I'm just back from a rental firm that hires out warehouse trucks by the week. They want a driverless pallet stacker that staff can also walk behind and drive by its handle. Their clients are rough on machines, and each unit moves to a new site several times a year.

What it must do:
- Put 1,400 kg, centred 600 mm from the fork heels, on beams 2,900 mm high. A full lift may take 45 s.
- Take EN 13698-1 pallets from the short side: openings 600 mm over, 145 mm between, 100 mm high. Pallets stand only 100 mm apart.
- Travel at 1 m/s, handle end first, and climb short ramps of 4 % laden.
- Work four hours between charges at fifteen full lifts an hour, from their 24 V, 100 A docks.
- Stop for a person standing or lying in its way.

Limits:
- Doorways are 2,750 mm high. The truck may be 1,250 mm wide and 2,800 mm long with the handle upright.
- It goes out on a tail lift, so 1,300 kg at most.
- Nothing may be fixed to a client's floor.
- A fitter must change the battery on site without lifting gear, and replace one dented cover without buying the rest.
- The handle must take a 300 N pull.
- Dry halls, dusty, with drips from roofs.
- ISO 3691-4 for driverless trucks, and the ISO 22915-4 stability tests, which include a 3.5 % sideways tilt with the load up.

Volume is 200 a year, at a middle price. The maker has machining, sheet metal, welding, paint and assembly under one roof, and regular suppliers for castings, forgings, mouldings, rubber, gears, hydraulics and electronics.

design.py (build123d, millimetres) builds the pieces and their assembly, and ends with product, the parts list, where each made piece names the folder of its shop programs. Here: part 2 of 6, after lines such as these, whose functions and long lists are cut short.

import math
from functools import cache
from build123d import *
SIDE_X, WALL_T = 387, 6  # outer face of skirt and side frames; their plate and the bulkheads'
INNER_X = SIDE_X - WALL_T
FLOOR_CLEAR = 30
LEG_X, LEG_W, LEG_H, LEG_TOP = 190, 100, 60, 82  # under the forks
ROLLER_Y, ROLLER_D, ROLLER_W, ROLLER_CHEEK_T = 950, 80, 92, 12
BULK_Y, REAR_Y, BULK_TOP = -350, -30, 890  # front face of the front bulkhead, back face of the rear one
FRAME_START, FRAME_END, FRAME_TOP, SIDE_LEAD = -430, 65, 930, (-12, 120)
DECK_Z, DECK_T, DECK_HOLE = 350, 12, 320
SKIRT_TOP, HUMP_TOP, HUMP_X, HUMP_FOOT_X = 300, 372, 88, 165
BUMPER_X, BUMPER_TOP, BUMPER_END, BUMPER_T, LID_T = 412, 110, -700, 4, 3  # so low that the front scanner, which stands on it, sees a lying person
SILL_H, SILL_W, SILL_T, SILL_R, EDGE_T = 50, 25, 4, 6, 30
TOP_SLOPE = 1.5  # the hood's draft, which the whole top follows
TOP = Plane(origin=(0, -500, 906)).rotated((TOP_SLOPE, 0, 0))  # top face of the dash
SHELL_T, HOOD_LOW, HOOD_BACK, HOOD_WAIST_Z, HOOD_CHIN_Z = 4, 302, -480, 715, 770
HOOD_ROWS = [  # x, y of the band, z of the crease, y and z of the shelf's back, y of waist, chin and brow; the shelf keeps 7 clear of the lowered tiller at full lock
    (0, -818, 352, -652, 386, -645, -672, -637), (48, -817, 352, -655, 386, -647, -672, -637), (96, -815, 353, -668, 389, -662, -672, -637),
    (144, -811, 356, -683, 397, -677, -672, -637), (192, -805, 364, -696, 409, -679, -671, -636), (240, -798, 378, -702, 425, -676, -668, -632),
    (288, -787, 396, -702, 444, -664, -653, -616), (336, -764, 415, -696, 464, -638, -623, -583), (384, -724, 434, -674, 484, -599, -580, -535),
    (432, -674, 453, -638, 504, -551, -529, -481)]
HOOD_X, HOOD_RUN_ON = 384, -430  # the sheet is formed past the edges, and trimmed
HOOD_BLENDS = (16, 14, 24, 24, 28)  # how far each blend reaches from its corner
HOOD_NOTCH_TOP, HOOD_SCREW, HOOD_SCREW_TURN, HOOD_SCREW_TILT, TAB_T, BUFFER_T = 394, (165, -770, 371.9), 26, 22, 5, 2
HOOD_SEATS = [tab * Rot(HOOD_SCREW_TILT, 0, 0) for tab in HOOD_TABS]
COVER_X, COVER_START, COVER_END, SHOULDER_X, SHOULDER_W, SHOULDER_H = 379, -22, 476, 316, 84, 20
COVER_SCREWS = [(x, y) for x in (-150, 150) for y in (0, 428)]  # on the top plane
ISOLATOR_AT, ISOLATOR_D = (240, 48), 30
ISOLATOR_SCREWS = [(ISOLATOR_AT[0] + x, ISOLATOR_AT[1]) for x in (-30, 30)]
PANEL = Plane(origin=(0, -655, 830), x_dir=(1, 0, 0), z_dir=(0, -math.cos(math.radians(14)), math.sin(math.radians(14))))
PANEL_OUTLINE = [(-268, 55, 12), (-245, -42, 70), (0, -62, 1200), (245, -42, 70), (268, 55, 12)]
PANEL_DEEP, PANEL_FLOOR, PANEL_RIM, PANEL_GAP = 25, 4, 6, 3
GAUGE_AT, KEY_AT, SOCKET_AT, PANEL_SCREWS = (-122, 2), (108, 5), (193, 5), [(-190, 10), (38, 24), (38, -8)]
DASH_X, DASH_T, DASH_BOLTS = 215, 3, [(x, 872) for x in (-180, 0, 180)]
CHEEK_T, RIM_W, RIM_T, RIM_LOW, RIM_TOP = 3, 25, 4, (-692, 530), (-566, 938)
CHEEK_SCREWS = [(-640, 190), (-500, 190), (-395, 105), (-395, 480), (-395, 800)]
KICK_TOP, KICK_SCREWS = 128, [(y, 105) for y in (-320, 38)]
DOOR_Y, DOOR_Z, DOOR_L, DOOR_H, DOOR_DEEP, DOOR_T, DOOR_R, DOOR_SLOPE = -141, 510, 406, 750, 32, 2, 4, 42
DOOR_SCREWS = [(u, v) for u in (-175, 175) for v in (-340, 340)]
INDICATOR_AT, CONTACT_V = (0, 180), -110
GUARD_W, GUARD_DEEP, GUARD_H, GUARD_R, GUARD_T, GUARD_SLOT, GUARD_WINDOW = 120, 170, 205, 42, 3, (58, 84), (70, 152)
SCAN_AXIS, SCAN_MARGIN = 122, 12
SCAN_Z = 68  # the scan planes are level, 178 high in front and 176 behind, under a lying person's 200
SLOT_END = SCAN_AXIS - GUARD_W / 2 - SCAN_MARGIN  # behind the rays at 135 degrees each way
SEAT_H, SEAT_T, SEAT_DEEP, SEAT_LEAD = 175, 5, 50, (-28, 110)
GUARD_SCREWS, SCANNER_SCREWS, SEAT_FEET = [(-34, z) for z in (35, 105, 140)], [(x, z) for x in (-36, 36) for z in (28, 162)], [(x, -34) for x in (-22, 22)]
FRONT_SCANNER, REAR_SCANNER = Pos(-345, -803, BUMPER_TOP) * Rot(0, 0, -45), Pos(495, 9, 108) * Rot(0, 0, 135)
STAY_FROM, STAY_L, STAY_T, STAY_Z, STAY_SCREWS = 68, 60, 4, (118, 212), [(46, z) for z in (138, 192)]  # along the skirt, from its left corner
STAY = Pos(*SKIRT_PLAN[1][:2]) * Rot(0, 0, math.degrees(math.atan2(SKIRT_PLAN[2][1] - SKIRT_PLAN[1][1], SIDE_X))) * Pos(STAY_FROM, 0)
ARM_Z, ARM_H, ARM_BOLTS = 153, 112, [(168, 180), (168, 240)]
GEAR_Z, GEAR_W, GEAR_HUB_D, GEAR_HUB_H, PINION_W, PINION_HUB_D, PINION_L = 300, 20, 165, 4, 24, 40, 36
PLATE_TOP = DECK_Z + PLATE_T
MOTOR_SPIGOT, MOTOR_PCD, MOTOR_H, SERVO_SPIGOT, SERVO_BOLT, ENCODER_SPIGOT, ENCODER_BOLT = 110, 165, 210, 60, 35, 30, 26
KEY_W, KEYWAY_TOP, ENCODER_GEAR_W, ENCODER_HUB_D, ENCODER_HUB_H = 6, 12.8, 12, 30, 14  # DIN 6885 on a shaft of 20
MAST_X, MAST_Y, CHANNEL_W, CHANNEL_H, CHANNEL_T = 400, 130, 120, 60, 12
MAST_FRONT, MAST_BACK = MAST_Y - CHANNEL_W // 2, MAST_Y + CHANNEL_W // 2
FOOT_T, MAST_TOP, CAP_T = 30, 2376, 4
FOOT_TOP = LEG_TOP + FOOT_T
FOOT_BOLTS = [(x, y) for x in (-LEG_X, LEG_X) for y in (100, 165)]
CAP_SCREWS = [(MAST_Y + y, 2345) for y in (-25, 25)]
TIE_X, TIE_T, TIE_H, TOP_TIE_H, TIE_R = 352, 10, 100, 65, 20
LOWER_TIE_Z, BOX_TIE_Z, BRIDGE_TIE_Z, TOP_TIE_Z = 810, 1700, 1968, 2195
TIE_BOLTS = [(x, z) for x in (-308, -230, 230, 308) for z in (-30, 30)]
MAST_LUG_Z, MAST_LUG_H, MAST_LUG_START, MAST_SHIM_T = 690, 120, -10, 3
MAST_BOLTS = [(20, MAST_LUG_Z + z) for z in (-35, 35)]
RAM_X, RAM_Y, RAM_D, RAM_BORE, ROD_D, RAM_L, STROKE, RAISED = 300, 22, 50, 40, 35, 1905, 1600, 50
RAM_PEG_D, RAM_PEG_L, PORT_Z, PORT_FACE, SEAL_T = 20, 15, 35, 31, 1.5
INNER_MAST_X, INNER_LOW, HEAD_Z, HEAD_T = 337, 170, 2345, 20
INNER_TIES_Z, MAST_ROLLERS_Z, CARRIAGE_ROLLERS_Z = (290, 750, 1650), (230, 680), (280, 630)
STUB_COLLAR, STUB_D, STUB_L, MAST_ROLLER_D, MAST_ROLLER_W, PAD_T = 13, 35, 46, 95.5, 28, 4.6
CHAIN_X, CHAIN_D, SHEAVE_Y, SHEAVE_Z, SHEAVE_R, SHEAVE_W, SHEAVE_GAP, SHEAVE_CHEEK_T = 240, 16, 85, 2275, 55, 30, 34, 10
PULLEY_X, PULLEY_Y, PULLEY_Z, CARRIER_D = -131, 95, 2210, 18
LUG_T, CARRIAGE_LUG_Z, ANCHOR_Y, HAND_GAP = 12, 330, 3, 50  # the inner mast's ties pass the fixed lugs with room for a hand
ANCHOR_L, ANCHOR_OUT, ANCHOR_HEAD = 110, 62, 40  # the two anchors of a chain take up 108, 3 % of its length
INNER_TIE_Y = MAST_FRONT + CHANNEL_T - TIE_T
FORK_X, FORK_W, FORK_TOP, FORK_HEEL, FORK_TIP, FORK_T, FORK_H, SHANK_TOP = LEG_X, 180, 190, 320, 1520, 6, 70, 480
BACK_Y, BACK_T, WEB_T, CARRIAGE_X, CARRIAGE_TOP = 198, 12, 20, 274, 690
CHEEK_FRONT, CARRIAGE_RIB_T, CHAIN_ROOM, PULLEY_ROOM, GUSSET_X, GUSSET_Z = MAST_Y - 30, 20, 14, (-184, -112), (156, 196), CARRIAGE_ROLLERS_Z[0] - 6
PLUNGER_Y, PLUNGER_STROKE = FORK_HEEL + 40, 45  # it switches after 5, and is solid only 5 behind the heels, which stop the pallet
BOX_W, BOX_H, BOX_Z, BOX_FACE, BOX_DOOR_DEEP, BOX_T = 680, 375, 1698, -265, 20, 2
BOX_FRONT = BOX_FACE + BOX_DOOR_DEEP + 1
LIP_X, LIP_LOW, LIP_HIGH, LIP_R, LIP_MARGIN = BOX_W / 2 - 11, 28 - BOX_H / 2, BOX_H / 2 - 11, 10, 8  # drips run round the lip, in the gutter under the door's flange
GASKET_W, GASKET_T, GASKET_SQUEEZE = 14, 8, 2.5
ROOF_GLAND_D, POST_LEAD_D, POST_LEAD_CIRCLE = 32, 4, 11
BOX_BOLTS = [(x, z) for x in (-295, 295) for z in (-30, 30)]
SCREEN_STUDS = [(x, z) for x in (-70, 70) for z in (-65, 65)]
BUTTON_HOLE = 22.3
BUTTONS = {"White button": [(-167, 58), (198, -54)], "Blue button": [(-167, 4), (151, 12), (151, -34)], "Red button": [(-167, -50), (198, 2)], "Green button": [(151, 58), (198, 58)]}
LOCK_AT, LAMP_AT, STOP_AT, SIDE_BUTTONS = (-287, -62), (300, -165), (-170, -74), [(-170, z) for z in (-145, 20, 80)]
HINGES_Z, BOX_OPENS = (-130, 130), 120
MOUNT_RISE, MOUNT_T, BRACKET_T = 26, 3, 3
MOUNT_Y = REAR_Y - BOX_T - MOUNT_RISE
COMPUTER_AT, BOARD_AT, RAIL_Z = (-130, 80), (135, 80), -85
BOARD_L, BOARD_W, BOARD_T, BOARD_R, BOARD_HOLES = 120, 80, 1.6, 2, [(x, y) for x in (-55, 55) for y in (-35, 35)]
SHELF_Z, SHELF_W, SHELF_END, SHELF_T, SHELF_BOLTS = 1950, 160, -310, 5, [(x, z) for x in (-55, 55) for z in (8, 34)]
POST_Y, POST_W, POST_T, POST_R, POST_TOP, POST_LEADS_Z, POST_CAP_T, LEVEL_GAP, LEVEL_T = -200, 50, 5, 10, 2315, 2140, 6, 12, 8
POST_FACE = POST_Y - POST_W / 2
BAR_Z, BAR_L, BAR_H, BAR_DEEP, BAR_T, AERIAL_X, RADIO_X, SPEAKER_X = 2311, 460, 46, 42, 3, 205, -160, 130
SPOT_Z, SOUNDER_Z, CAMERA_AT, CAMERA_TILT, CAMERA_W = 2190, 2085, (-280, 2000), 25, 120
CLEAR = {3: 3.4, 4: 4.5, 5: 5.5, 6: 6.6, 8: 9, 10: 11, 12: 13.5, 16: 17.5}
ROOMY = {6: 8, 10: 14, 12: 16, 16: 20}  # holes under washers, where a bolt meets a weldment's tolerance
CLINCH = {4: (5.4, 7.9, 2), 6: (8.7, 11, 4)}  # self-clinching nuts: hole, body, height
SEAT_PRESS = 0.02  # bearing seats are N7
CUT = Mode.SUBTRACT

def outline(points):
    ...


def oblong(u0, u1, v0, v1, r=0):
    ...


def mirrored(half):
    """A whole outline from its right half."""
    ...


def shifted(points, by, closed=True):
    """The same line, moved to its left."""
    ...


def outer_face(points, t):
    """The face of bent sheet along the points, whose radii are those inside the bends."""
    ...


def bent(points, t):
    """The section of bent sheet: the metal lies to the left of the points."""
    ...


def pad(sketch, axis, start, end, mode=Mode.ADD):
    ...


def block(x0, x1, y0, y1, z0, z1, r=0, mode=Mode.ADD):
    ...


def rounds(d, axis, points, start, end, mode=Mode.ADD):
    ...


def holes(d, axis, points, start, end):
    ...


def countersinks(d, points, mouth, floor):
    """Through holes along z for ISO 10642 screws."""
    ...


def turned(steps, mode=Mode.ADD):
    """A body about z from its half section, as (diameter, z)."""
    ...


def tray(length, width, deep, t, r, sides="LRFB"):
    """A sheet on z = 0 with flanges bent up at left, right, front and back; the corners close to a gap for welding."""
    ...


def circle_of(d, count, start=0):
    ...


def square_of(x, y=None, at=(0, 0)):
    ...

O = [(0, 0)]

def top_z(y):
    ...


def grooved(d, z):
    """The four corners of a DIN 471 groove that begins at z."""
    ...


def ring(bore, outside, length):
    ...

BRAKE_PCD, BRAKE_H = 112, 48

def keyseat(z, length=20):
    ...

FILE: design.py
def make_brake_magnet():
    with BuildPart() as magnet:
        turned([(100, 0), (128, 0), (128, BRAKE_H, 2), (42, BRAKE_H), (42, 9.2), (100, 9.2)])
        holes(CLEAR[6], "z", circle_of(BRAKE_PCD, 3), 0, BRAKE_H)
        holes(4, "z", [(0, -34), (0, 34)], BRAKE_H - 10, BRAKE_H)
    return magnet.part


def make_brake_disc():
    with BuildPart() as disc:
        turned([(20, 0.2), (96, 0.2), (96, 9), (41.8, 9), (41.8, 26), (20, 26)])
        block(0, KEYWAY_TOP, -KEY_W / 2, KEY_W / 2, 0, 26, mode=CUT)
    return disc.part


def make_traction_encoder():
    with BuildPart() as encoder:
        block(-10, 10, -41, 41, 0, 3, 5)
        rounds(52, "z", O, 0, 26)
        holes(10.1, "z", O, 0, 18)
        holes(CLEAR[4], "z", [(0, -34), (0, 34)], 0, 3)
    return encoder.part


def make_steering_motor():
    with BuildPart() as motor:
        block(-44, 44, -44, 44, 0, 10, 8)
        rounds(SERVO_SPIGOT - 0.04, "z", O, -34, 0)
        rounds(80, "z", O, 10, 110)  # planetary stages
        block(-30, 30, -30, 30, 110, 235, 8)
        rounds(56, "z", O, 235, 262)  # encoder cap
        turned([(0, -34), (25.1, -34), (25.1, 20), (50, 20), (50, 36), (0, 36)], CUT)
        holes(CLEAR[6], "z", square_of(SERVO_BOLT), 0, 10)
    return motor.part


PINION_Z, PINION_KEY = GEAR_Z - 2, 32


def make_steering_shaft():
    low = PINION_Z - PLATE_TOP
    with BuildPart() as shaft:
        turned([(0, low + 0.5), (19.98, low + 0.5), (19.98, low + PINION_L), (25, low + PINION_L), (25, 20.1), (49.9, 20.1), (49.9, 35.9), (0, 35.9)])
        keyseat(low + PINION_L / 2, PINION_KEY)
        holes(8, "z", O, low, low + 18)
    return shaft.part


def make_steering_encoder():
    with BuildPart() as encoder:
        block(-33, 33, -33, 33, 0, 5, 6)
        rounds(ENCODER_SPIGOT - 0.04, "z", O, -44, 0)
        rounds(58, "z", O, 5, 55)
        turned([(0, -44), (10.1, -44), (10.1, 10), (30, 10), (30, 16), (0, 16)], CUT)
        holes(CLEAR[5], "z", square_of(ENCODER_BOLT), 0, 5)
    return encoder.part


def make_encoder_shaft():
    with BuildPart() as shaft:
        turned([(0, -80), (9.98, -80), (9.98, 10.1), (29.9, 10.1), (29.9, 15.9), (0, 15.9)])
        block(4.5, 6, -5, 5, -80, -66, mode=CUT)  # flat for the set screw
    return shaft.part


def make_home_switch():
    with BuildPart() as switch:
        rounds(12, "z", O, -41, 16)
        pad(outline(circle_of(19.6, 6)), "z", 0, 4)
    return switch.part


# ---------------------------------------------------------------- mast
def channel(length):
    """An upright with its back on y = 0 and its flanges toward +y."""
    w, t = CHANNEL_W / 2, CHANNEL_T
    pad(outline(mirrored([(w, 0), (w, CHANNEL_H), (w - t, CHANNEL_H), (w - t, t)])), "z", 0, length)


def make_outer_upright():
    with BuildPart() as upright:
        channel(MAST_TOP - FOOT_TOP)
        holes(6, "y", [(y - MAST_Y, z - FOOT_TOP) for y, z in CAP_SCREWS], 0, CHANNEL_T)
        holes(8, "y", [(y - MAST_Y, z - FOOT_TOP) for y, z in ARM_BOLTS], 0, CHANNEL_T)
    return upright.part


def make_inner_upright():
    with BuildPart() as upright:
        channel(HEAD_Z - INNER_LOW)
        holes(24, "y", [(0, z - INNER_LOW) for z in MAST_ROLLERS_Z], 0, CHANNEL_T)
    return upright.part


def make_mast_cap():
    with BuildPart() as cap:
        tray(CHANNEL_H + CAP_T, CHANNEL_W + 2 * CAP_T + 2, 60, CAP_T, CAP_T, "RFB")
        holes(CLEAR[6], "x", [(y - MAST_Y, CAP_Z - z) for y, z in CAP_SCREWS], 20, 40)
    return cap.part


CAP_Z = MAST_TOP + 2 * CAP_T + 1
REEL_AT, REEL_EARS = (110, SHEAVE_Y + SHEAVE_R + 10), [(-52, 0), (52, 0)]
REEL_SCREWS = [(REEL_AT[0] + x, REEL_AT[1]) for x, _ in REEL_EARS]


def make_foot_plate():
    x = LEG_X - LEG_W / 2
    with BuildPart() as plate:
        pad(outline(mirrored([(x, 40, 15), (x, REAR_Y + 8, 10), (INNER_X - 4, REAR_Y + 8, 10), (INNER_X - 4, FRAME_END + 3), (MAST_X + 6, FRAME_END + 3), (MAST_X + 6, MAST_BACK + 2)])), "z", 0, FOOT_T)
        holes(ROOMY[16], "z", FOOT_BOLTS, 0, FOOT_T)
        holes(RAM_PEG_D, "z", [(x, RAM_Y) for x in (-RAM_X, RAM_X)], 0, FOOT_T)
        holes(6, "z", REEL_SCREWS, 0, FOOT_T)
    return plate.part


def mast_tie(height, d, points):
    with BuildPart() as tie:
        pad(bent([(-TIE_X, MAST_FRONT), (-TIE_X, REAR_Y, TIE_R), (TIE_X, REAR_Y, TIE_R), (TIE_X, MAST_FRONT)], TIE_T), "z", -height / 2, height / 2)
        holes(d, "y", points, REAR_Y, REAR_Y + TIE_T)
    return tie.part


def make_lower_tie():
    return mast_tie(TIE_H, 10, TIE_BOLTS)


def make_box_tie():
    return mast_tie(TIE_H, 8, BOX_BOLTS)


def make_bridge_tie():
    with BuildPart() as tie:
        add(mast_tie(TIE_H, 8, SHELF_BOLTS))
        holes(ROOMY[10], "x", [(RAM_Y, 0)], -TIE_X, TIE_X)
    return tie.part


MAST_SWITCH_SCREWS = [(-75, -13), (-75, 13)]


def make_top_tie():
    with BuildPart() as tie:
        add(mast_tie(TOP_TIE_H, 4, MAST_SWITCH_SCREWS))
        holes(12, "y", [(MAST_SWITCH_SCREWS[0][0], 0)], REAR_Y, REAR_Y + TIE_T)  # the mast switch sees the inner mast's ties pass
    return tie.part


def make_mast_lug():  # takes the load's tipping moment into the side frame
    low, high = MAST_LUG_Z - MAST_LUG_H / 2, MAST_LUG_Z + MAST_LUG_H / 2
    with BuildPart() as lug:
        pad(outline([(MAST_FRONT, low), (MAST_FRONT, high), (MAST_LUG_START, high, 20), (MAST_LUG_START, low, 20)]), "z", 0, LUG_T)
        holes(12, "z", MAST_BOLTS, 0, LUG_T)
    return lug.part


def make_mast_shim():  # cut 1 to 5 thick, picked to fill the gap between the weldments and slid in from above
    with BuildPart() as shim:
        block(MAST_LUG_START + 5, FRAME_END - 5, MAST_LUG_Z - MAST_LUG_H / 2, MAST_LUG_Z + MAST_LUG_H / 2, 0, MAST_SHIM_T, 10)
        holes(ROOMY[12], "z", MAST_BOLTS, 0, MAST_SHIM_T)
    return shim.part


def make_anchor_lug():  # it reaches inward to hold the cable chain too
    root, edge = REAR_Y + TIE_T - ANCHOR_Y, INNER_TIE_Y - HAND_GAP - ANCHOR_Y
    with BuildPart() as lug:
        pad(outline([(-100, root), (26, root), (26, edge, 8), (-100, edge, 12)]), "z", 0, LUG_T)
        holes(CLEAR[16], "z", O, 0, LUG_T)
    return lug.part


PISTON_Z, PISTON_H, RAM_BOSS, RAM_BOSS_FACE = 50, 50, (0, BRIDGE_TIE_Z - FOOT_TOP), TIE_X - TIE_T - RAM_X


def make_ram_barrel():
    """It stands on a peg and is steadied by one bolt near its top, so that nothing can bow it."""
    gland = PISTON_Z + PISTON_H + STROKE
    with BuildPart() as barrel:
        turned([(0, -RAM_PEG_L), (RAM_PEG_D - 3, -RAM_PEG_L), (RAM_PEG_D - 0.4, 2 - RAM_PEG_L), (RAM_PEG_D - 0.4, 0), (RAM_D, 0, 1), (RAM_D, RAM_L, 2),
                (ROD_D + 0.1, RAM_L), (ROD_D + 0.1, gland), (RAM_BORE, gland), (RAM_BORE, PISTON_Z), (0, PISTON_Z)])
        rounds(24, "x", [RAM_BOSS], RAM_BORE / 2, RAM_BOSS_FACE)
        holes(10, "x", [RAM_BOSS], RAM_BOSS_FACE, RAM_BOSS_FACE - 15)
        rounds(28, "x", [(0, PORT_Z)], -PORT_FACE, -RAM_BORE / 2 - 0.5)  # port with a flat face for a bonded seal, ISO 9974-1
        holes(16, "x", [(0, PORT_Z)], -PORT_FACE, 12 - PORT_FACE)
        holes(6, "x", [(0, PORT_Z)], -PORT_FACE, 4)
        holes(6, "z", O, PORT_Z - 4, PISTON_Z)
    return barrel.part


def make_ram_rod():
    length = HEAD_Z - FOOT_TOP - PISTON_Z - RAISED
    with BuildPart() as rod:
        turned([(0, 0), (RAM_BORE - 0.1, 0), (RAM_BORE - 0.1, PISTON_H), (ROD_D, PISTON_H), (ROD_D, length), (12, length), (12, length - 25), (0, length - 25)])
    return rod.part


def make_hose_fitting():
    with BuildPart() as fitting:
        rounds(16, "z", O, -12, 34)
        pad(hexagon(24), "z", 0, 10)
        holes(7, "z", O, -12, 34)
    return fitting.part


def make_inner_tie():
    with BuildPart() as tie:
        block(CHANNEL_H - INNER_MAST_X, INNER_MAST_X - CHANNEL_H, -TIE_H / 2, TIE_H / 2, 0, TIE_T, 3)
    return tie.part


def make_head_plate():
    with BuildPart() as plate:
        block(-INNER_MAST_X, INNER_MAST_X, -5, MAST_BACK + 8, 0, HEAD_T)
        holes(ROOMY[12], "z", [(x, RAM_Y) for x in (-RAM_X, RAM_X)], 0, HEAD_T)
    return plate.part


def make_head_fascia():
    with BuildPart() as fascia:
        block(-INNER_MAST_X, INNER_MAST_X, -22, 23, 0, TIE_T, 3)
    return fascia.part


def hanger(drop, bore, t):
    with BuildPart() as cheek:
        pad(outline([(-45, drop), (-28, -28, 22), (28, -28, 22), (45, drop)]), "z", 0, t)
        holes(bore, "z", O, 0, t)
    return cheek.part


def make_sheave_cheek():
    return hanger(HEAD_Z - SHEAVE_Z, 25, SHEAVE_CHEEK_T)


def make_pulley_cheek():
    return hanger(HEAD_Z - PULLEY_Z, 24, CHANNEL_T)


SHEAVE_BEARING = (25, 62, 25.4)  # 3305
CHAIN_WAY = 22  # for leaf chain BL534, 20.3 over its pins


def make_sheave():
    w, tread, seat, wide = SHEAVE_W / 2, 2 * SHEAVE_R - CHAIN_D, SHEAVE_BEARING[1] - SEAT_PRESS, SHEAVE_BEARING[2]
    with BuildPart() as sheave:
        turned([(54, -w), (116, -w), (116, -CHAIN_WAY / 2), (tread, -CHAIN_WAY / 2), (tread, CHAIN_WAY / 2), (116, CHAIN_WAY / 2), (116, w), (seat + 1, w), (seat, w - 0.5), (seat, -wide / 2), (54, -wide / 2)])
    return sheave.part


SHEAVE_SHIM_T, HEAD_SHIM_T = 1, 2  # picked to suit the welded and coated fork: 0 to 2 beside each spacer, 0 to 4 under the head of the pin
SHEAVE_GRIP = SHEAVE_GAP + 2 * SHEAVE_CHEEK_T + HEAD_SHIM_T + 0.4


def make_sheave_pin():
    end = SHEAVE_GRIP + 4.5
    with BuildPart() as pin:
        turned([(0, -4), (33, -4), (34, -3.5), (34, 0), (24.97, 0), *grooved(24.97, SHEAVE_GRIP), (24.97, end - 0.8), (23.4, end), (0, end)])
    return pin.part


def make_sheave_spacer():
    return ring(25.2, 34, (SHEAVE_GAP - SHEAVE_BEARING[2]) / 2 - SHEAVE_SHIM_T - 0.3)


def make_roller_stub():
    d, seat = STUB_D - 0.03, STUB_COLLAR + MAST_ROLLER_W + 0.1
    with BuildPart() as stub:
        turned([(0, -11), (22, -11), (23.9, -10), (23.9, 0), (44, 0), (44, STUB_COLLAR), (d, STUB_COLLAR), *grooved(d, seat), (d, STUB_L - 0.6), (d - 1.2, STUB_L), (12, STUB_L), (12, STUB_L - 14), (0, STUB_L - 17.6)])
    return stub.part


def make_thrust_pad():  # shims under its head set the side play once the mast is welded
    with BuildPart() as slider:
        turned([(0, -10), (11, -10), (12.08, -9), (12.08, 0), (28, 0), (28, PAD_T - 1), (26, PAD_T), (0, PAD_T)])
    return slider.part


def make_cable_pulley():
    w, tread = MAST_ROLLER_W, 2 * SHEAVE_R - CARRIER_D
    with BuildPart() as pulley:
        turned([(STUB_D + 0.2, 0), (118, 0), (118, 3), (tread, 3), (tread, w - 3), (118, w - 3), (118, w), (STUB_D + 0.2, w)])
    return pulley.part


def make_chain_anchor():
    with BuildPart() as anchor:
        rounds(16, "z", O, -ANCHOR_L, 0)
        block(-13, 13, -11, 11, 0, ANCHOR_HEAD, 3)
    return anchor.part


def make_height_encoder():
    with BuildPart() as reel:
        block(-62, 62, -25, 25, 0, 5, 5)
        pad(oblong(-40, 40, 0, 80, 12), "y", -25, 25)
        rounds(58, "y", [(0, 42)], -52, -25)
        rounds(12, "z", [(25, 0)], 80, 92)
        holes(CLEAR[6], "z", REEL_EARS, 0, 5)
    return reel.part


def make_mast_switch():
    with BuildPart() as switch:
        pad(oblong(-16, 16, -20, 20, 3), "z", 0, 16)
        holes(CLEAR[4], "z", [(0, z) for _, z in MAST_SWITCH_SCREWS], 0, 16)
    return switch.part


# ---------------------------------------------------------------- carriage
FORK_R = 25
FORK_SENSOR_Y, FORK_LEADS = FORK_TIP - 70, [(s * (FORK_X - 50), 390) for s in (-1, 1)]
CONDUIT_W, CONDUIT_T, CONDUIT_START, CONDUIT_END = 12, 1.5, FORK_HEEL + 40, 1300
CONDUIT_X, CONDUIT_Z = FORK_X - FORK_W / 2 + WEB_T + CONDUIT_W / 2, FORK_TOP - FORK_T - CONDUIT_W / 2
PALLET_SWITCH_SCREWS = [(x, FORK_TOP + 55) for x in (-20, 20)]


def make_fork_blade():
    with BuildPart() as blade:
        pad(bent([(FORK_TIP, FORK_TOP), (FORK_HEEL, FORK_TOP, FORK_R), (FORK_HEEL, SHANK_TOP)], FORK_T), "x", -FORK_W / 2, FORK_W / 2)
        fillet(blade.edges().filter_by(Axis.Z).group_by(Axis.Y)[-1], 30)
        block(-LEG_W / 2, LEG_W / 2, ROLLER_Y - 35, ROLLER_Y + 35, FORK_TOP - FORK_T, FORK_TOP, 12, CUT)  # on slack chains the blade lies on the leg and leaves the roller free
        countersinks(5, [(x, FORK_SENSOR_Y) for x in (-15, 15)], FORK_TOP, FORK_TOP - FORK_T)
    return blade.part


def make_fork_web():
    top, low, back, heel = FORK_TOP - FORK_T, FORK_TOP - FORK_H, BACK_Y + BACK_T, FORK_HEEL - FORK_T
    with BuildPart() as web:
        pad(outline([(back, low), (FORK_TIP - 380, low), (FORK_TIP - 35, top - 18), (FORK_TIP - 35, top), (heel, top, FORK_R + FORK_T), (heel, SHANK_TOP), (back, SHANK_TOP)]), "z", 0, WEB_T)
    return web.part


def make_fork_conduit():  # keeps the sensor's lead off the leg and its roller
    w = CONDUIT_W / 2
    with BuildPart() as conduit:
        pad(oblong(-w, w, -w, w, 2), "y", CONDUIT_START, CONDUIT_END)
        pad(oblong(CONDUIT_T - w, w - CONDUIT_T, CONDUIT_T - w, w - CONDUIT_T, 2 - CONDUIT_T), "y", CONDUIT_START, CONDUIT_END, CUT)
    return conduit.part


def make_conduit_bush():
    w, plug = CONDUIT_W / 2, CONDUIT_W / 2 - CONDUIT_T + 0.1
    with BuildPart() as bush:
        block(-w, w, -w, w, 0, 2, 2)
        block(-plug, plug, -plug, plug, -8, 0, 0.6)
        holes(5.5, "z", O, -8, 2)
    return bush.part


def make_carriage_back():  # it reaches down behind the webs, past their heels, and is notched for the legs
    x, low, notch = CARRIAGE_X + 20, FORK_TOP - FORK_H, FORK_W / 2 - WEB_T - 8
    with BuildPart() as back:
        pad(outline(mirrored([(FORK_X - notch, low), (FORK_X - notch, FORK_TOP, 12), (FORK_X + notch, FORK_TOP, 12), (FORK_X + notch, low), (x, low), (x, CARRIAGE_TOP, 20)])), "y", 0, BACK_T)
        pad(oblong(-70, 70, 370, 570, 30), "y", 0, BACK_T, CUT)
        holes(20, "y", FORK_LEADS, 0, BACK_T)
        holes(5, "y", PALLET_SWITCH_SCREWS, 0, BACK_T)
    return back.part


def make_carriage_cheek():
    low, high = CARRIAGE_ROLLERS_Z[0] - 50, CARRIAGE_TOP - 10
    with BuildPart() as cheek:
        pad(outline([(BACK_Y, low), (BACK_Y, high), (CHEEK_FRONT, high, 25), (CHEEK_FRONT, low, 25)]), "z", 0, CHANNEL_T)
        holes(24, "z", [(MAST_Y, z) for z in CARRIAGE_ROLLERS_Z], 0, CHANNEL_T)
    return cheek.part


def rib_end():
    """The edge that is welded to the right cheek behind a roller's stub, with a notch for the chain or its anchor."""
    x, chain, notch = CARRIAGE_X - CHANNEL_T, SHEAVE_Y + SHEAVE_R, CHAIN_X - CHAIN_ROOM - 2
    return [(x, CHEEK_FRONT), (x, chain - CHAIN_ROOM), (notch, chain - CHAIN_ROOM, 10), (notch, chain + CHAIN_ROOM, 10), (x, chain + CHAIN_ROOM), (x, BACK_Y)]


def make_carriage_rib():  # it ties the cheeks at the upper rollers and takes their overhang, and is notched for the cable pulley
    (left, right), deep = PULLEY_ROOM, PULLEY_Y + SHEAVE_R + CHAIN_ROOM
    with BuildPart() as rib:
        pad(outline([*mirrored(rib_end()), (left, CHEEK_FRONT), (left, deep, 16), (right, deep, 16), (right, CHEEK_FRONT)]), "z", -CARRIAGE_RIB_T / 2, CARRIAGE_RIB_T / 2)
    return rib.part


def make_carriage_gusset():  # the same at a lower roller, where a rib would come down on the height encoder
    with BuildPart() as gusset:
        pad(outline([*rib_end(), (GUSSET_X[0], BACK_Y), (GUSSET_X[0], BACK_Y - 14), (GUSSET_X[1], CHEEK_FRONT, 10)]), "z", -CARRIAGE_RIB_T / 2, CARRIAGE_RIB_T / 2)
    return gusset.part


def make_fork_tie():  # it joins the two shanks behind the lower rollers, and is notched for the pallet switch's lead
    x, back = FORK_X - FORK_W / 2, BACK_Y + BACK_T
    with BuildPart() as tie:
        pad(outline(mirrored([(15, back + 34, 12), (15, back), (x, back), (x, FORK_HEEL - FORK_T - 6)])), "z", 0, BACK_T)
    return tie.part


def make_carriage_lug():
    y = SHEAVE_Y + SHEAVE_R
    with BuildPart() as lug:
        pad(outline([(CARRIAGE_X - CHANNEL_T - CHAIN_X, -28), (CARRIAGE_X - CHANNEL_T - CHAIN_X, BACK_Y - y), (-110, BACK_Y - y), (-110, -10), (-30, -28)]), "z", 0, LUG_T)
        holes(CLEAR[16], "z", O, 0, LUG_T)
    return lug.part


def make_fork_sensor():
    with BuildPart() as sensor:
        block(-24, 24, -12, 22, -18, 0, 3)
        rounds(12, "y", [(0, -9)], 22, 25)
        holes(5, "z", [(-15, 0), (15, 0)], -12, 0)
    return sensor.part


PLUNGER_AT, PLUNGER_TIP, PLUNGER_COLLAR = (0, 42), PLUNGER_Y - BACK_Y - BACK_T, (64, 68)


def make_pallet_switch():  # its body ends behind the heels
    face, (low, high) = FORK_HEEL - BACK_Y - BACK_T - 10, PLUNGER_COLLAR
    with BuildPart() as switch:
        block(-30, 30, -14, 14, 0, 6, 3)
        block(-12, 12, -14, 60, 0, face, 3)
        holes(16.2, "z", [PLUNGER_AT], low - PLUNGER_STROKE, high)
        holes(12.1, "z", [PLUNGER_AT], high, face)
        holes(CLEAR[5], "z", [(x, 0) for x, _ in PALLET_SWITCH_SCREWS], 0, 6)
    return switch.part


def make_pallet_plunger():
    low, high = PLUNGER_COLLAR
    with BuildPart() as plunger:
        turned([(0, low), (16, low), (16, high), (12, high), (12, PLUNGER_TIP, 3), (0, PLUNGER_TIP)])
    return plunger.part


# ---------------------------------------------------------------- covers
def hood_line(row):
    x, band, crease, shelf, shelf_z, waist, chin, brow = row
    top = lambda y: (y, top_z(y) + SHELL_T)
    return [Vector(x, y, z) for y, z in ((band - 0.5, HOOD_LOW - 12), (band + 3, crease), (shelf, shelf_z), (waist, HOOD_WAIST_Z), (chin, HOOD_CHIN_Z), top(brow), top(HOOD_RUN_ON))]


def hood_sections():
    """At each row, the edges of the outer and the inner face: straights and blends, one wall apart square to the shell."""
    lines = [hood_line(row) for row in [(-r[0], *r[1:]) for r in HOOD_ROWS[:0:-1]] + HOOD_ROWS]
    for k, line in enumerate(lines):
        weights = {0: {0: -3, 1: 4, 2: -1}, len(lines) - 1: {k: 3, k - 1: -4, k - 2: 1}}.get(k, {k - 1: -1, k + 1: 1})
        drift = [sum((lines[j][i] * w for j, w in weights.items()), Vector()) for i in range(len(line))]
        faces = [[], []]
        for i, (start, end) in enumerate(zip(line, line[1:])):
            way, length = (end - start).normalized(), (end - start).length
            inward = Vector(0, way.Z, -way.Y)
            for share in ((0, *HOOD_BLENDS)[i] / length, 1 - (*HOOD_BLENDS, 0)[i] / length):
                run = drift[i] * (1 - share) + drift[i + 1] * share
                faces[0].append(start + way * length * share)
                faces[1].append(faces[0][-1] + inward * SHELL_T * math.hypot(1, run.dot(inward) / run.X))
        section = []
        for spots in faces:
            edges = [Edge.make_line(*spots[:2])]
            for a, b, c, d in zip(spots[::2], spots[1::2], spots[2::2], spots[3::2]):
                pull = (c - b).length / 2.8
                edges += [Edge.make_bezier(b, b + (b - a).normalized() * pull, c - (d - c).normalized() * pull, c), Edge.make_line(c, d)]
            section.append(edges)
        yield section


HOOD_NOTCH = mirrored([(HUMP_FOOT_X + 250, HOOD_LOW - 30), (HUMP_FOOT_X + 250, HOOD_LOW), (HUMP_FOOT_X + 2, HOOD_LOW, 80), (HUMP_X + 2, HUMP_TOP + 2, 20), (HUMP_X + 2, HOOD_NOTCH_TOP, 11)])
HOOD_WINDOW = [(u, PANEL.origin.Z + v * PANEL.y_dir.Z, r) for u, v, r in shifted(PANEL_OUTLINE, -PANEL_GAP)]


def hood_shell():
    """The hood before it is trimmed."""
    walls = [Face(Wire([*out, Edge.make_line(out[-1] @ 1, inner[-1] @ 1), *inner[::-1], Edge.make_line(inner[0] @ 0, out[0] @ 0)])) for out, inner in hood_sections()]
    with BuildPart() as shell:
        loft(walls)
    return shell.part


def make_hood():
    with BuildPart() as hood:
        add(hood_shell())
        block(-HOOD_X, HOOD_X, -900, HOOD_BACK, 0, 1000, mode=Mode.INTERSECT)
        pad(outline(HOOD_NOTCH), "y", -850, -600, CUT)
        pad(outline(HOOD_WINDOW), "y", -720, -560, CUT)
        with Locations(TOP):
            with Locations(*COVER_SCREWS[::2]):
                Cylinder(4, 20, mode=CUT)
        with Locations(*HOOD_SEATS):
            Cylinder(4, 20, mode=CUT)
    return hood.part


def make_hood_tab():
    face = Rot(HOOD_SCREW_TILT, 0, 0) * Pos(0, 0, -SHELL_T - BUFFER_T)
    tip, knee = ((face * Pos(0, y)).position for y in (-12, 48))
    with BuildPart() as tab:
        pad(bent([(knee.Y, DECK_Z - HOOD_SCREW[2]), (knee.Y, knee.Z, TAB_T), (tip.Y, tip.Z)], TAB_T), "x", -10, 10)
        with Locations(face):
            Cylinder(2.5, 2 * TAB_T + 1, mode=CUT)
    return tab.part


def cover_body(out, margin=0):
    """All that lies under the top cover's inner face, or under a face so far out from it."""
    taper, grow = 40, out * math.tan(math.radians(25))
    with BuildPart() as body:
        block(-COVER_X - margin, COVER_X + margin, COVER_START - margin, COVER_END + margin, -10, out)
        for x in (-SHOULDER_X, SHOULDER_X):
            foot = oblong(x - SHOULDER_W / 2 - grow, x + SHOULDER_W / 2 + grow, COVER_START + 14 - grow, COVER_END - 14 + grow, 34 + grow)
            extrude(Pos(0, 0, out) * foot, amount=SHOULDER_H, dir=(0, 0, 1), taper=taper)
        fillet(body.edges().group_by(Axis.Z)[-1], 12 + out)
        fillet([e for e in body.edges().filter_by_position(Axis.Z, out - 0.1, out + 0.1) if abs(e.center().X) < COVER_X - 5 and abs(e.center().X) > 100], 12 - out)
    return body.part


def make_top_cover():
    with BuildPart() as cover:
        add(cover_body(SHELL_T))
        add(cover_body(0, 5), mode=CUT)
        holes(CLEAR[6], "z", COVER_SCREWS, 0, SHELL_T)
        holes(ISOLATOR_D + 2, "z", [ISOLATOR_AT], 0, SHELL_T)
    return cover.part


PANEL_RIBS, PANEL_RIB_W, PANEL_HOLES = (66, 152), 5, [(52.5, [GAUGE_AT]), (22.5, [KEY_AT, SOCKET_AT]), (CLEAR[4], PANEL_SCREWS)]


def panel_pockets():
    inside, pockets = outline(shifted(PANEL_OUTLINE, PANEL_RIM)), []
    for left, right in zip((-300, *PANEL_RIBS), (*PANEL_RIBS, 300)):
        pocket = (inside & oblong(left + PANEL_RIB_W / 2, right - PANEL_RIB_W / 2, -100, 100)).face()
        pockets.append(pocket.fillet_2d(6, [v for v in pocket.vertices() if min(abs(abs(v.X - rib) - PANEL_RIB_W / 2) for rib in PANEL_RIBS) < 0.01]))
    return pockets


def make_instrument_panel():
    pockets = panel_pockets()
    with BuildPart() as panel:
        pad(outline(PANEL_OUTLINE), "z", -PANEL_DEEP, 0)
        for pocket in pockets:
            pad(pocket, "z", PANEL_FLOOR - PANEL_DEEP, 0, CUT)
        for d, points in PANEL_HOLES:
            holes(d, "z", points, -PANEL_DEEP, 0)
    return panel.part

def make_dash():
    face, back = PANEL.offset(-PANEL_DEEP), BULK_Y + WALL_T + DASH_T
    low = face.from_local_coords((0, -45, 0))
    reach = (top_z(low.Y) - low.Z) / (face.y_dir.Z - face.y_dir.Y * math.tan(math.radians(TOP_SLOPE)))
    high = low + face.y_dir * reach
    flange = [(back, DASH_BOLTS[0][1] - 14), (back, top_z(back), DASH_T)]
    with BuildPart() as dash:
        pad(bent([*flange, (high.Y, high.Z, DASH_T), (low.Y, low.Z)], DASH_T), "x", -DASH_X, DASH_X)
        pad(bent([*flange, (HOOD_BACK - 10, top_z(HOOD_BACK - 10))], DASH_T), "x", DASH_X, ISOLATOR_AT[0] + 45)  # wing for the isolator
        holes(CLEAR[6], "y", DASH_BOLTS, back - DASH_T, back)
        for plane, d, points in ((TOP, CLINCH[6][0], COVER_SCREWS[::2]), (TOP, ISOLATOR_D + 1, [ISOLATOR_AT]), (TOP, CLEAR[5], ISOLATOR_SCREWS),
                                 (face, 52.5, [GAUGE_AT]), (face, 22.5, [KEY_AT, SOCKET_AT]), (face, CLINCH[4][0], PANEL_SCREWS)):
            with Locations(plane):
                with Locations(*points):
                    Cylinder(d / 2, 8, mode=CUT)
    return dash.part


CHEEK_END, CHEEK_LOW = DOOR_Y - DOOR_L / 2 - 4, FLOOR_CLEAR + SILL_H + 2


def make_cheek():
    with BuildPart() as cheek:
        pad(outline([(CHEEK_END, CHEEK_LOW), (CHEEK_END, RIM_TOP[1]), (*RIM_TOP, 40), RIM_LOW, (-716, 440, 100), (-716, SKIRT_TOP, 20), (BUMPER_END + 1, SKIRT_TOP - 30, 20), (BUMPER_END + 1, CHEEK_LOW)]), "z", 0, CHEEK_T)
        holes(CLEAR[6], "z", CHEEK_SCREWS, 0, CHEEK_T)
    return cheek.part


def make_cheek_rim():
    with BuildPart() as rim:
        pad(bent([(CHEEK_END, RIM_TOP[1]), (*RIM_TOP, 40 - RIM_T), RIM_LOW], RIM_T), "x", -RIM_W / 2, RIM_W / 2)
    return rim.part


def make_kick_strip():
    with BuildPart() as strip:
        block(DOOR_Y - DOOR_L / 2, DOOR_Y + DOOR_L / 2, CHEEK_LOW, KICK_TOP, 0, CHEEK_T, 3)
        block(SIDE_LEAD[0] - 14, SIDE_LEAD[0] + 14, SIDE_LEAD[1] - 14, KICK_TOP + 14, 0, CHEEK_T, 12, CUT)
        holes(CLEAR[6], "z", KICK_SCREWS, 0, CHEEK_T)
    return strip.part


def side_door():
    """Its face lies on z = 0, with x along the truck and y upright; its top slopes in to the side frame."""
    x, top, edge = DOOR_L / 2, DOOR_H / 2, DOOR_R + DOOR_T
    tray(DOOR_L, DOOR_H, DOOR_DEEP, DOOR_T, DOOR_R, "LRF")
    block(edge + 0.5 - x, x - edge - 0.5, top, top + 1, 0, DOOR_T)
    pad(bent([(top + 1, 0), (top + 4, 0, DOOR_R), (top + DOOR_SLOPE, DOOR_DEEP - DOOR_T)], DOOR_T), "x", DOOR_T + 0.4 - x, x - DOOR_T - 0.4)
    for side in (-1, 1):
        pad(outline([(top, edge + 2), (top + 12, edge + 2), (top + DOOR_SLOPE, DOOR_DEEP), (top, DOOR_DEEP)]), "x", side * x, side * (x - DOOR_T))
    holes(CLEAR[6], "z", DOOR_SCREWS, 0, DOOR_T)


def make_left_door():
    with BuildPart() as door:
        side_door()
        block(-40, 40, INDICATOR_AT[1] - 18, INDICATOR_AT[1] + 18, 0, DOOR_T, 2, CUT)
        holes(CLEAR[4], "z", [(u, INDICATOR_AT[1]) for u in (-48, 48)], 0, DOOR_T)
    return door.part


def make_right_door():
    with BuildPart() as door:
        side_door()
        holes(CLEAR[4], "z", [(u, CONTACT_V) for u in (-150, 150)], 0, DOOR_T)
        holes(18, "z", [(u, CONTACT_V) for u in (-40, 40)], 0, DOOR_T)
    return door.part


def make_battery_indicator():
    with BuildPart() as indicator:
        block(-55, 55, -27, 27, 0, 6, 4)
        block(-39.5, 39.5, -17.5, 17.5, -16, 0, 2)
        block(-38, 38, -16, 16, 5.5, 6, 2, CUT)
        holes(4, "z", [(-48, 0), (48, 0)], 0, 5)
    return indicator.part


def make_charging_contacts():
    with BuildPart() as contacts:
        block(-180, 180, -13, 13, 0, 8, 4)
        for x in (-1, 1):
            block(x * 15, x * 135, -7, 7, 8, 10)
        rounds(12, "z", [(-40, 0), (40, 0)], -14, 0)
        holes(4, "z", [(-150, 0), (150, 0)], 0, 6)
    return contacts.part


GUARD_PLAN = [(-GUARD_W / 2, 0), (-GUARD_W / 2, -GUARD_DEEP, GUARD_R), (GUARD_W / 2, -GUARD_DEEP, GUARD_R), (GUARD_W / 2, 0)]


def make_scanner_guard():
    r = GUARD_R + GUARD_T
    x, y = GUARD_W / 2 - r, r - GUARD_DEEP
    spread = r * math.tan(math.asin((GUARD_WINDOW[0] / 2 - x) / r))
    with BuildPart() as guard:
        pad(bent(GUARD_PLAN, GUARD_T), "z", GUARD_SLOT[0], GUARD_H)
        pad(oblong(-2 * GUARD_DEEP, -SLOT_END, 0, GUARD_SLOT[1], SCAN_MARGIN), "x", -GUARD_W, GUARD_W, CUT)
        pad(outline(mirrored([(x + 2 * spread, y - 2 * r), (x, y)])), "z", GUARD_SLOT[1], GUARD_WINDOW[1], CUT)  # window for the display, cut square to the sheet
        holes(CLEAR[5], "x", GUARD_SCREWS[1:], -GUARD_W, GUARD_W)
    return guard.part


def make_guard_foot():  # rolled apart from the guard and butt welded to it behind the slot
    with BuildPart() as foot:
        pad(bent(GUARD_PLAN, GUARD_T), "z", 0, GUARD_SLOT[0])
        holes(CLEAR[5], "x", GUARD_SCREWS[:1], -GUARD_W, GUARD_W)
    return foot.part


def make_guard_lid():
    with BuildPart() as lid:
        pad(outline(outer_face(GUARD_PLAN, GUARD_T)), "z", 0, GUARD_T)
    return lid.part


def make_scanner_seat():
    with BuildPart() as seat:
        tray(GUARD_W - 2 * GUARD_T, SEAT_H, SEAT_DEEP, SEAT_T, SEAT_T, "LRF")
        holes(5, "x", [(z - SEAT_H / 2, -y) for y, z in GUARD_SCREWS], -GUARD_W, GUARD_W)
        holes(CLEAR[6], "y", [(x, -y) for x, y in SEAT_FEET], -SEAT_H / 2, SEAT_T - SEAT_H / 2)
        holes(5, "z", [(x, z - SEAT_H / 2) for x, z in SCANNER_SCREWS], 0, SEAT_T)
        holes(16, "z", [(SEAT_LEAD[0], SEAT_LEAD[1] - SEAT_H / 2)], 0, SEAT_T)
    return seat.part


def make_scanner_stay():
    seat = Plane(STAY.inverse() * FRONT_SCANNER)
    end = seat.y_dir * seat.origin.dot(seat.y_dir)
    with BuildPart() as stay:
        pad(bent([(STAY_L, 0), (0, 0, STAY_T), (end.X, end.Y)], STAY_T), "z", *STAY_Z)
        holes(CLEAR[6], "y", STAY_SCREWS, -STAY_T, 0)
    return stay.part


def make_scanner_arm():
    back, tip = REAR_SCANNER.position, (REAR_SCANNER * Pos(-46, 0)).position
    bend_y = back.X + back.Y - MAST_X - WALL_T * math.sqrt(2)
    with BuildPart() as arm:
        pad(bent([(MAST_X, MAST_BACK - 4), (MAST_X, bend_y, 10), (tip.X - WALL_T / math.sqrt(2), tip.Y - WALL_T / math.sqrt(2))], WALL_T), "z", ARM_Z, ARM_Z + ARM_H)
        holes(CLEAR[8], "x", ARM_BOLTS, MAST_X, MAST_X + WALL_T)
        with Locations(REAR_SCANNER * Pos(SEAT_LEAD[0], 0, SEAT_LEAD[1]) * Rot(90, 0, 0)):
            Cylinder(8, 14, mode=CUT)
    return arm.part


def make_scanner():
    """Its head is set level in the maker's adjustable bracket."""
    y = SEAT_T - SCAN_AXIS
    with BuildPart() as head:
        block(-42, 42, y - 41, y + 60, 92, 152, 30)
        with Locations((0, y, SCAN_Z)):
            Cone(33, 40, 52)  # window
        pad(oblong(-26, 26, 112, 138, 3), "y", y - 41, y - 36, CUT)  # display
        rounds(6, "y", [(x, 102) for x in (-9, 0, 9)], y - 42, y - 40)  # status lamps
    with BuildPart() as scanner:
        pad(oblong(-45, 45, 18, 170, 5), "y", -5, 0)
        block(-36, 36, y, -4, 100, 144)
        add(head.part)
        holes(CLEAR[5], "y", SCANNER_SCREWS, -5, 0)
    return scanner.part


# ---------------------------------------------------------------- control box
BOX_SECTION = [(BOX_FRONT, -BOX_H / 2), (REAR_Y, -BOX_H / 2, 3), (REAR_Y, BOX_H / 2, 3), (BOX_FRONT, BOX_H / 2)]
BOX_FIXING = [(x, z + BOX_TIE_Z - BOX_Z) for x, z in BOX_BOLTS]
HARNESS_AT, HARNESS_D, KEEPER_Y = (-302, -65), 12, -238
POST_LEADS = O + circle_of(POST_LEAD_CIRCLE, 6)


def make_box_wrapper():
    with BuildPart() as wrapper:
        pad(bent(BOX_SECTION, BOX_T), "x", BOX_T - BOX_W / 2, BOX_W / 2 - BOX_T)
        holes(CLEAR[8], "y", BOX_FIXING, REAR_Y - BOX_T, REAR_Y)
        holes(BUTTON_HOLE, "z", [LAMP_AT, (-LAMP_AT[0], LAMP_AT[1])], 0, BOX_H)
        holes(ROOF_GLAND_D + 0.3, "z", [(0, POST_Y)], 0, BOX_H)
        holes(BUTTON_HOLE, "z", [HARNESS_AT], -BOX_H, 0)
    return wrapper.part


def make_box_side():
    with BuildPart() as side:
        pad(outline(outer_face(BOX_SECTION, BOX_T)), "z", 0, BOX_T)
        holes(BUTTON_HOLE, "z", [STOP_AT, *SIDE_BUTTONS], 0, BOX_T)
    return side.part


def round_the_lip(out):
    """The outline of the lip's outer face, or one so far outside it."""
    return oblong(-LIP_X - out, LIP_X + out, LIP_LOW - out, LIP_HIGH + out, LIP_R + out)


def make_box_frame():  # seal welded into the mouth of the box
    x, z = BOX_W / 2 - BOX_T, BOX_H / 2 - BOX_T
    with BuildPart() as frame:
        pad(oblong(-x, x, -z, z), "y", 0, BOX_T)
        pad(round_the_lip(-LIP_MARGIN), "y", 0, BOX_T, CUT)
    return frame.part


def make_box_lip():  # two of them make a collar that reaches into the door and presses its gasket
    half, r, reach = (LIP_HIGH - LIP_LOW) / 2, LIP_R - BOX_T, BOX_FRONT - BOX_FACE - BOX_T - GASKET_T + GASKET_SQUEEZE
    with BuildPart() as lip:
        pad(bent([(-LIP_X, 0), (-LIP_X, -half, r), (LIP_X, -half, r), (LIP_X, 0)], BOX_T), "y", -reach, 0)
    return lip.part


def make_door_gasket():
    with BuildPart() as gasket:
        pad(round_the_lip((GASKET_W - BOX_T) / 2), "y", 0, GASKET_T)
        pad(round_the_lip(-(GASKET_W + BOX_T) / 2), "y", 0, GASKET_T, CUT)
    return gasket.part


LOCK_SCREWS, LATCH_BACK = [(0, -39), (0, 39)], BOX_FACE - KEEPER_Y
CAM_REACH, CAM_T, CAM_EDGES, CAM_RAMP = 30, 4, (-8, 14), 12


def make_box_door():
    flip = lambda points: [(x, -z) for x, z in points]
    with BuildPart() as door:
        tray(BOX_W, BOX_H, BOX_DOOR_DEEP, BOX_T, BOX_T)
        block(-93, 93, -57, 57, 0, BOX_T, 2, CUT)
        block(LOCK_AT[0] - 31, LOCK_AT[0] + 31, -LOCK_AT[1] - 32, -LOCK_AT[1] + 32, 0, BOX_T, 4, CUT)
        holes(BUTTON_HOLE, "z", flip(sum(BUTTONS.values(), [])), 0, BOX_T)
        holes(CLEAR[4], "z", flip(SCREEN_STUDS + [(LOCK_AT[0], LOCK_AT[1] + z) for _, z in LOCK_SCREWS]), 0, BOX_T)
    return door.part


def make_latch_keeper():
    wall = BOX_T - BOX_W / 2
    with BuildPart() as keeper:
        pad(bent([(wall, KEEPER_Y + 28), (wall, KEEPER_Y, 3), (LOCK_AT[0] - 18, KEEPER_Y)], BRACKET_T), "z", -15, 15)
    return keeper.part


def make_door_latch():
    with BuildPart() as latch:
        block(-40, 40, -46, 46, 0, 6, 5)
        block(-30, 30, -31, 31, LATCH_BACK, 0, 4)
        block(-26, 26, -27, 27, -10, 6, 4, CUT)
        holes(10.1, "z", O, LATCH_BACK, 0)
        holes(4, "z", LOCK_SCREWS, 0, 5)
    return latch.part


def make_latch_cam():
    tongue = LATCH_BACK - BRACKET_T
    with BuildPart() as cam:
        block(-6, 6, -22, 22, -9.9, 4, 3)  # handle
        rounds(10, "z", O, tongue, -9.9)
        rounds(18, "z", O, tongue, LATCH_BACK - 0.1)
        block(-CAM_REACH, 9, *CAM_EDGES, tongue - CAM_T, tongue, 3)  # it turns behind the keeper
        lead, rise = CAM_EDGES[1], GASKET_SQUEEZE + 0.5
        pad(outline([(lead - CAM_RAMP, tongue), (lead, tongue - rise), (lead, tongue)]), "x", -CAM_REACH, -10, CUT)  # the ramp draws the door on to its gasket
    return cam.part


def make_hinge_pin_leaf():
    with BuildPart() as leaf:
        block(-6, -4, 0.5, 17, -30, -0.1)
        rounds(11, "z", O, -30, -0.1)
        rounds(5, "z", O, -0.1, 24)
        for reach, top in ((0, -0.1), (-5.8, 10)):
            pad(Rot(0, 0, BOX_OPENS) * oblong(-4, 2, -11, reach), "z", -12, top)  # stop
    return leaf.part


def make_hinge_eye_leaf():
    with BuildPart() as leaf:
        block(-6, -4, -16, -0.5, 0, 30)
        rounds(11, "z", O, 0, 30)
        holes(5.1, "z", O, 0, 25)
    return leaf.part


def make_screen_housing():
    with BuildPart() as screen:
        block(-102, 102, -71, 71, 0, 6, 5)
        chamfer(screen.edges().group_by(Axis.Z)[-1], 2)
        block(-92, 92, -56, 56, -34, 0, 2)
        block(-87, 87, -52, 52, 4, 6, mode=CUT)
        holes(4, "z", SCREEN_STUDS, 0, 4.6)
    return screen.part


def make_screen_glass():
    with BuildPart() as glass:
        block(-86, 86, -51, 51, 0, 1.5)
    return glass.part


def panel_device(front, deep=42):
    """A body for a hole of 22.3, under the half section of what stands in front of the panel."""
    with BuildPart() as device:
        turned([(0, -deep), (19, -deep), (19, -18), (22, -18), (22, 0), *front])
    return device.part


def make_push_button():
    return panel_device([(30, 0), (30, 8, 1.5), (23.5, 8), (23.5, 6), (22.5, 6), (22.5, 11, 2), (0, 11.5)])


def make_stop_button():
    return panel_device([(30, 0), (30, 11), (18, 11), (18, 20), (40, 20, 1.5), (40, 39, 9), (0, 39)], 47)


ISOLATOR_FEET, ISOLATOR_STEM = [(x - ISOLATOR_AT[0], 0) for x, _ in ISOLATOR_SCREWS], DASH_T + 2 * SHELL_T + 28


def make_isolator():
    with BuildPart() as isolator:
        block(-42, 42, -30, 30, -58, 0, 8)
        rounds(8, "z", [(-20, 0), (20, 0)], -72, -58)  # terminals
        for d, top in ((ISOLATOR_D, ISOLATOR_STEM - 14), (18, ISOLATOR_STEM), (6, ISOLATOR_STEM + 12)):
            rounds(d, "z", O, 0, top)
        holes(5, "z", ISOLATOR_FEET, -12, 0)
    return isolator.part


def make_isolator_knob():
    with BuildPart() as knob:
        turned([(6, 0), (52, 0, 2), (62, 26, 6), (0, 28), (0, 14), (6, 14)])
    return knob.part


def make_roof_lamp():
    return panel_device([(52, 0), (52, 16, 6), (40, 36, 14), (0, 40)], 24)


def make_key_switch():
    return panel_device([(30, 0), (28, 8, 2), (14, 8), (14, 16, 2), (0, 16)])


def make_service_socket():
    return panel_device([(38, 0), (38, 10, 2), (22, 10), (22, 3), (0, 3)], 30)


def make_cable_gland():
    with BuildPart() as gland:
        turned([(HARNESS_D, -14), (22, -14), (22, 0), (30, 0), (30, 5), (26, 5), (26, 24, 5), (HARNESS_D, 24)])
    return gland.part


def make_roof_gland():  # its insert seals on each lead by itself
    with BuildPart() as gland:
        turned([(24, -14), (ROOF_GLAND_D, -14), (ROOF_GLAND_D, 0), (40, 0), (40, 5), (36, 5), (36, 28, 7), (0, 28), (0, 14), (24, 14)])
        holes(POST_LEAD_D, "z", POST_LEADS, 14, 28)
    return gland.part


def make_gauge():
    with BuildPart() as gauge:
        turned([(0, -45), (52, -45), (52, 0), (74, 0), (70, 16, 3), (56, 16), (54, 11), (0, 11)])
    return gauge.part


MOUNT_NUTS = square_of(100, 45, COMPUTER_AT) + [(x, RAIL_Z) for x in (-215, 215)]


def make_mounting_plate():
    foot = REAR_Y - BOX_T - MOUNT_T
    with BuildPart() as plate:
        pad(bent([(-314, foot), (-265, foot, 3), (-265, MOUNT_Y, 3), (265, MOUNT_Y, 3), (265, foot, 3), (314, foot)], MOUNT_T), "z", -44, 48)
        block(-255, 255, MOUNT_Y, MOUNT_Y + MOUNT_T, -155, 155)
        holes(CLEAR[8], "y", BOX_FIXING, foot, foot + MOUNT_T)
        holes(CLINCH[4][0], "y", MOUNT_NUTS, MOUNT_Y, MOUNT_Y + MOUNT_T)
        holes(3, "y", [(BOARD_AT[0] + x, BOARD_AT[1] + z) for x, z in BOARD_HOLES], MOUNT_Y, MOUNT_Y + MOUNT_T)
    return plate.part


def make_computer():
    with BuildPart() as computer:
        block(-108, 108, -60, 60, 0, 3, 4)
        block(-90, 90, -60, 60, 0, 60, 3)
        for x in range(-80, 81, 16):
            block(x - 5, x + 5, -60, 60, 48, 60, mode=CUT)  # between the cooling fins
        holes(CLEAR[4], "z", square_of(100, 45), 0, 3)
    return computer.part


def make_output_board():
    with BuildPart() as board:
        block(-BOARD_L / 2, BOARD_L / 2, -BOARD_W / 2, BOARD_W / 2, 0, BOARD_T, BOARD_R)
        holes(3.2, "z", BOARD_HOLES, 0, BOARD_T)
    return board.part


def make_rail():  # EN 60715 top-hat rail 35 x 7.5
    with BuildPart() as rail:
        pad(outline(mirrored([(13.5, 0), (13.5, 6.5), (17.5, 6.5), (17.5, 7.5), (12.5, 7.5), (12.5, 1)])), "x", -230, 230)
        holes(CLEAR[4], "z", [(-215, 0), (215, 0)], 0, 1)
    return rail.part


RAIL_PARTS = {  # x, width, height, depth
    "Safety controller": (-160, 90, 100, 110), "Network switch": (-92, 36, 100, 80), "DC converter": (-44, 44, 100, 100), "Terminal blocks": (66, 160, 54, 44), "Button module": (178, 54, 100, 70)}


def rail_device(name):
    _, width, height, deep = RAIL_PARTS[name]
    with BuildPart() as device:
        block(-width / 2, width / 2, -height / 2, height / 2, 4, deep, 1)
        block(-width, width, -17.5, 17.5, 4, 7.5, mode=CUT)  # its spring clip grips the rail here
        for y in (-1, 1):
            block(-width, width, y * (height / 2 - 12), y * height, deep - 16, deep, mode=CUT)  # step for the terminals
    return device.part


# ---------------------------------------------------------------- sensor post
BAR_SCREWS, SPOT_SCREWS, SOUNDER_SCREWS = [(x, BAR_Z - 28) for x in (-11, 11)], [(0, z) for z in (-50, 50)], [(0, z) for z in (-36, 36)]
BAR_MID_Y = POST_FACE + 24
RADIO_Z, RADIO_SCREWS, CAMERA_FEET = 2380, [(0, -150), (0, -100)], [(x, CAMERA_AT[0]) for x in (-30, 30)]
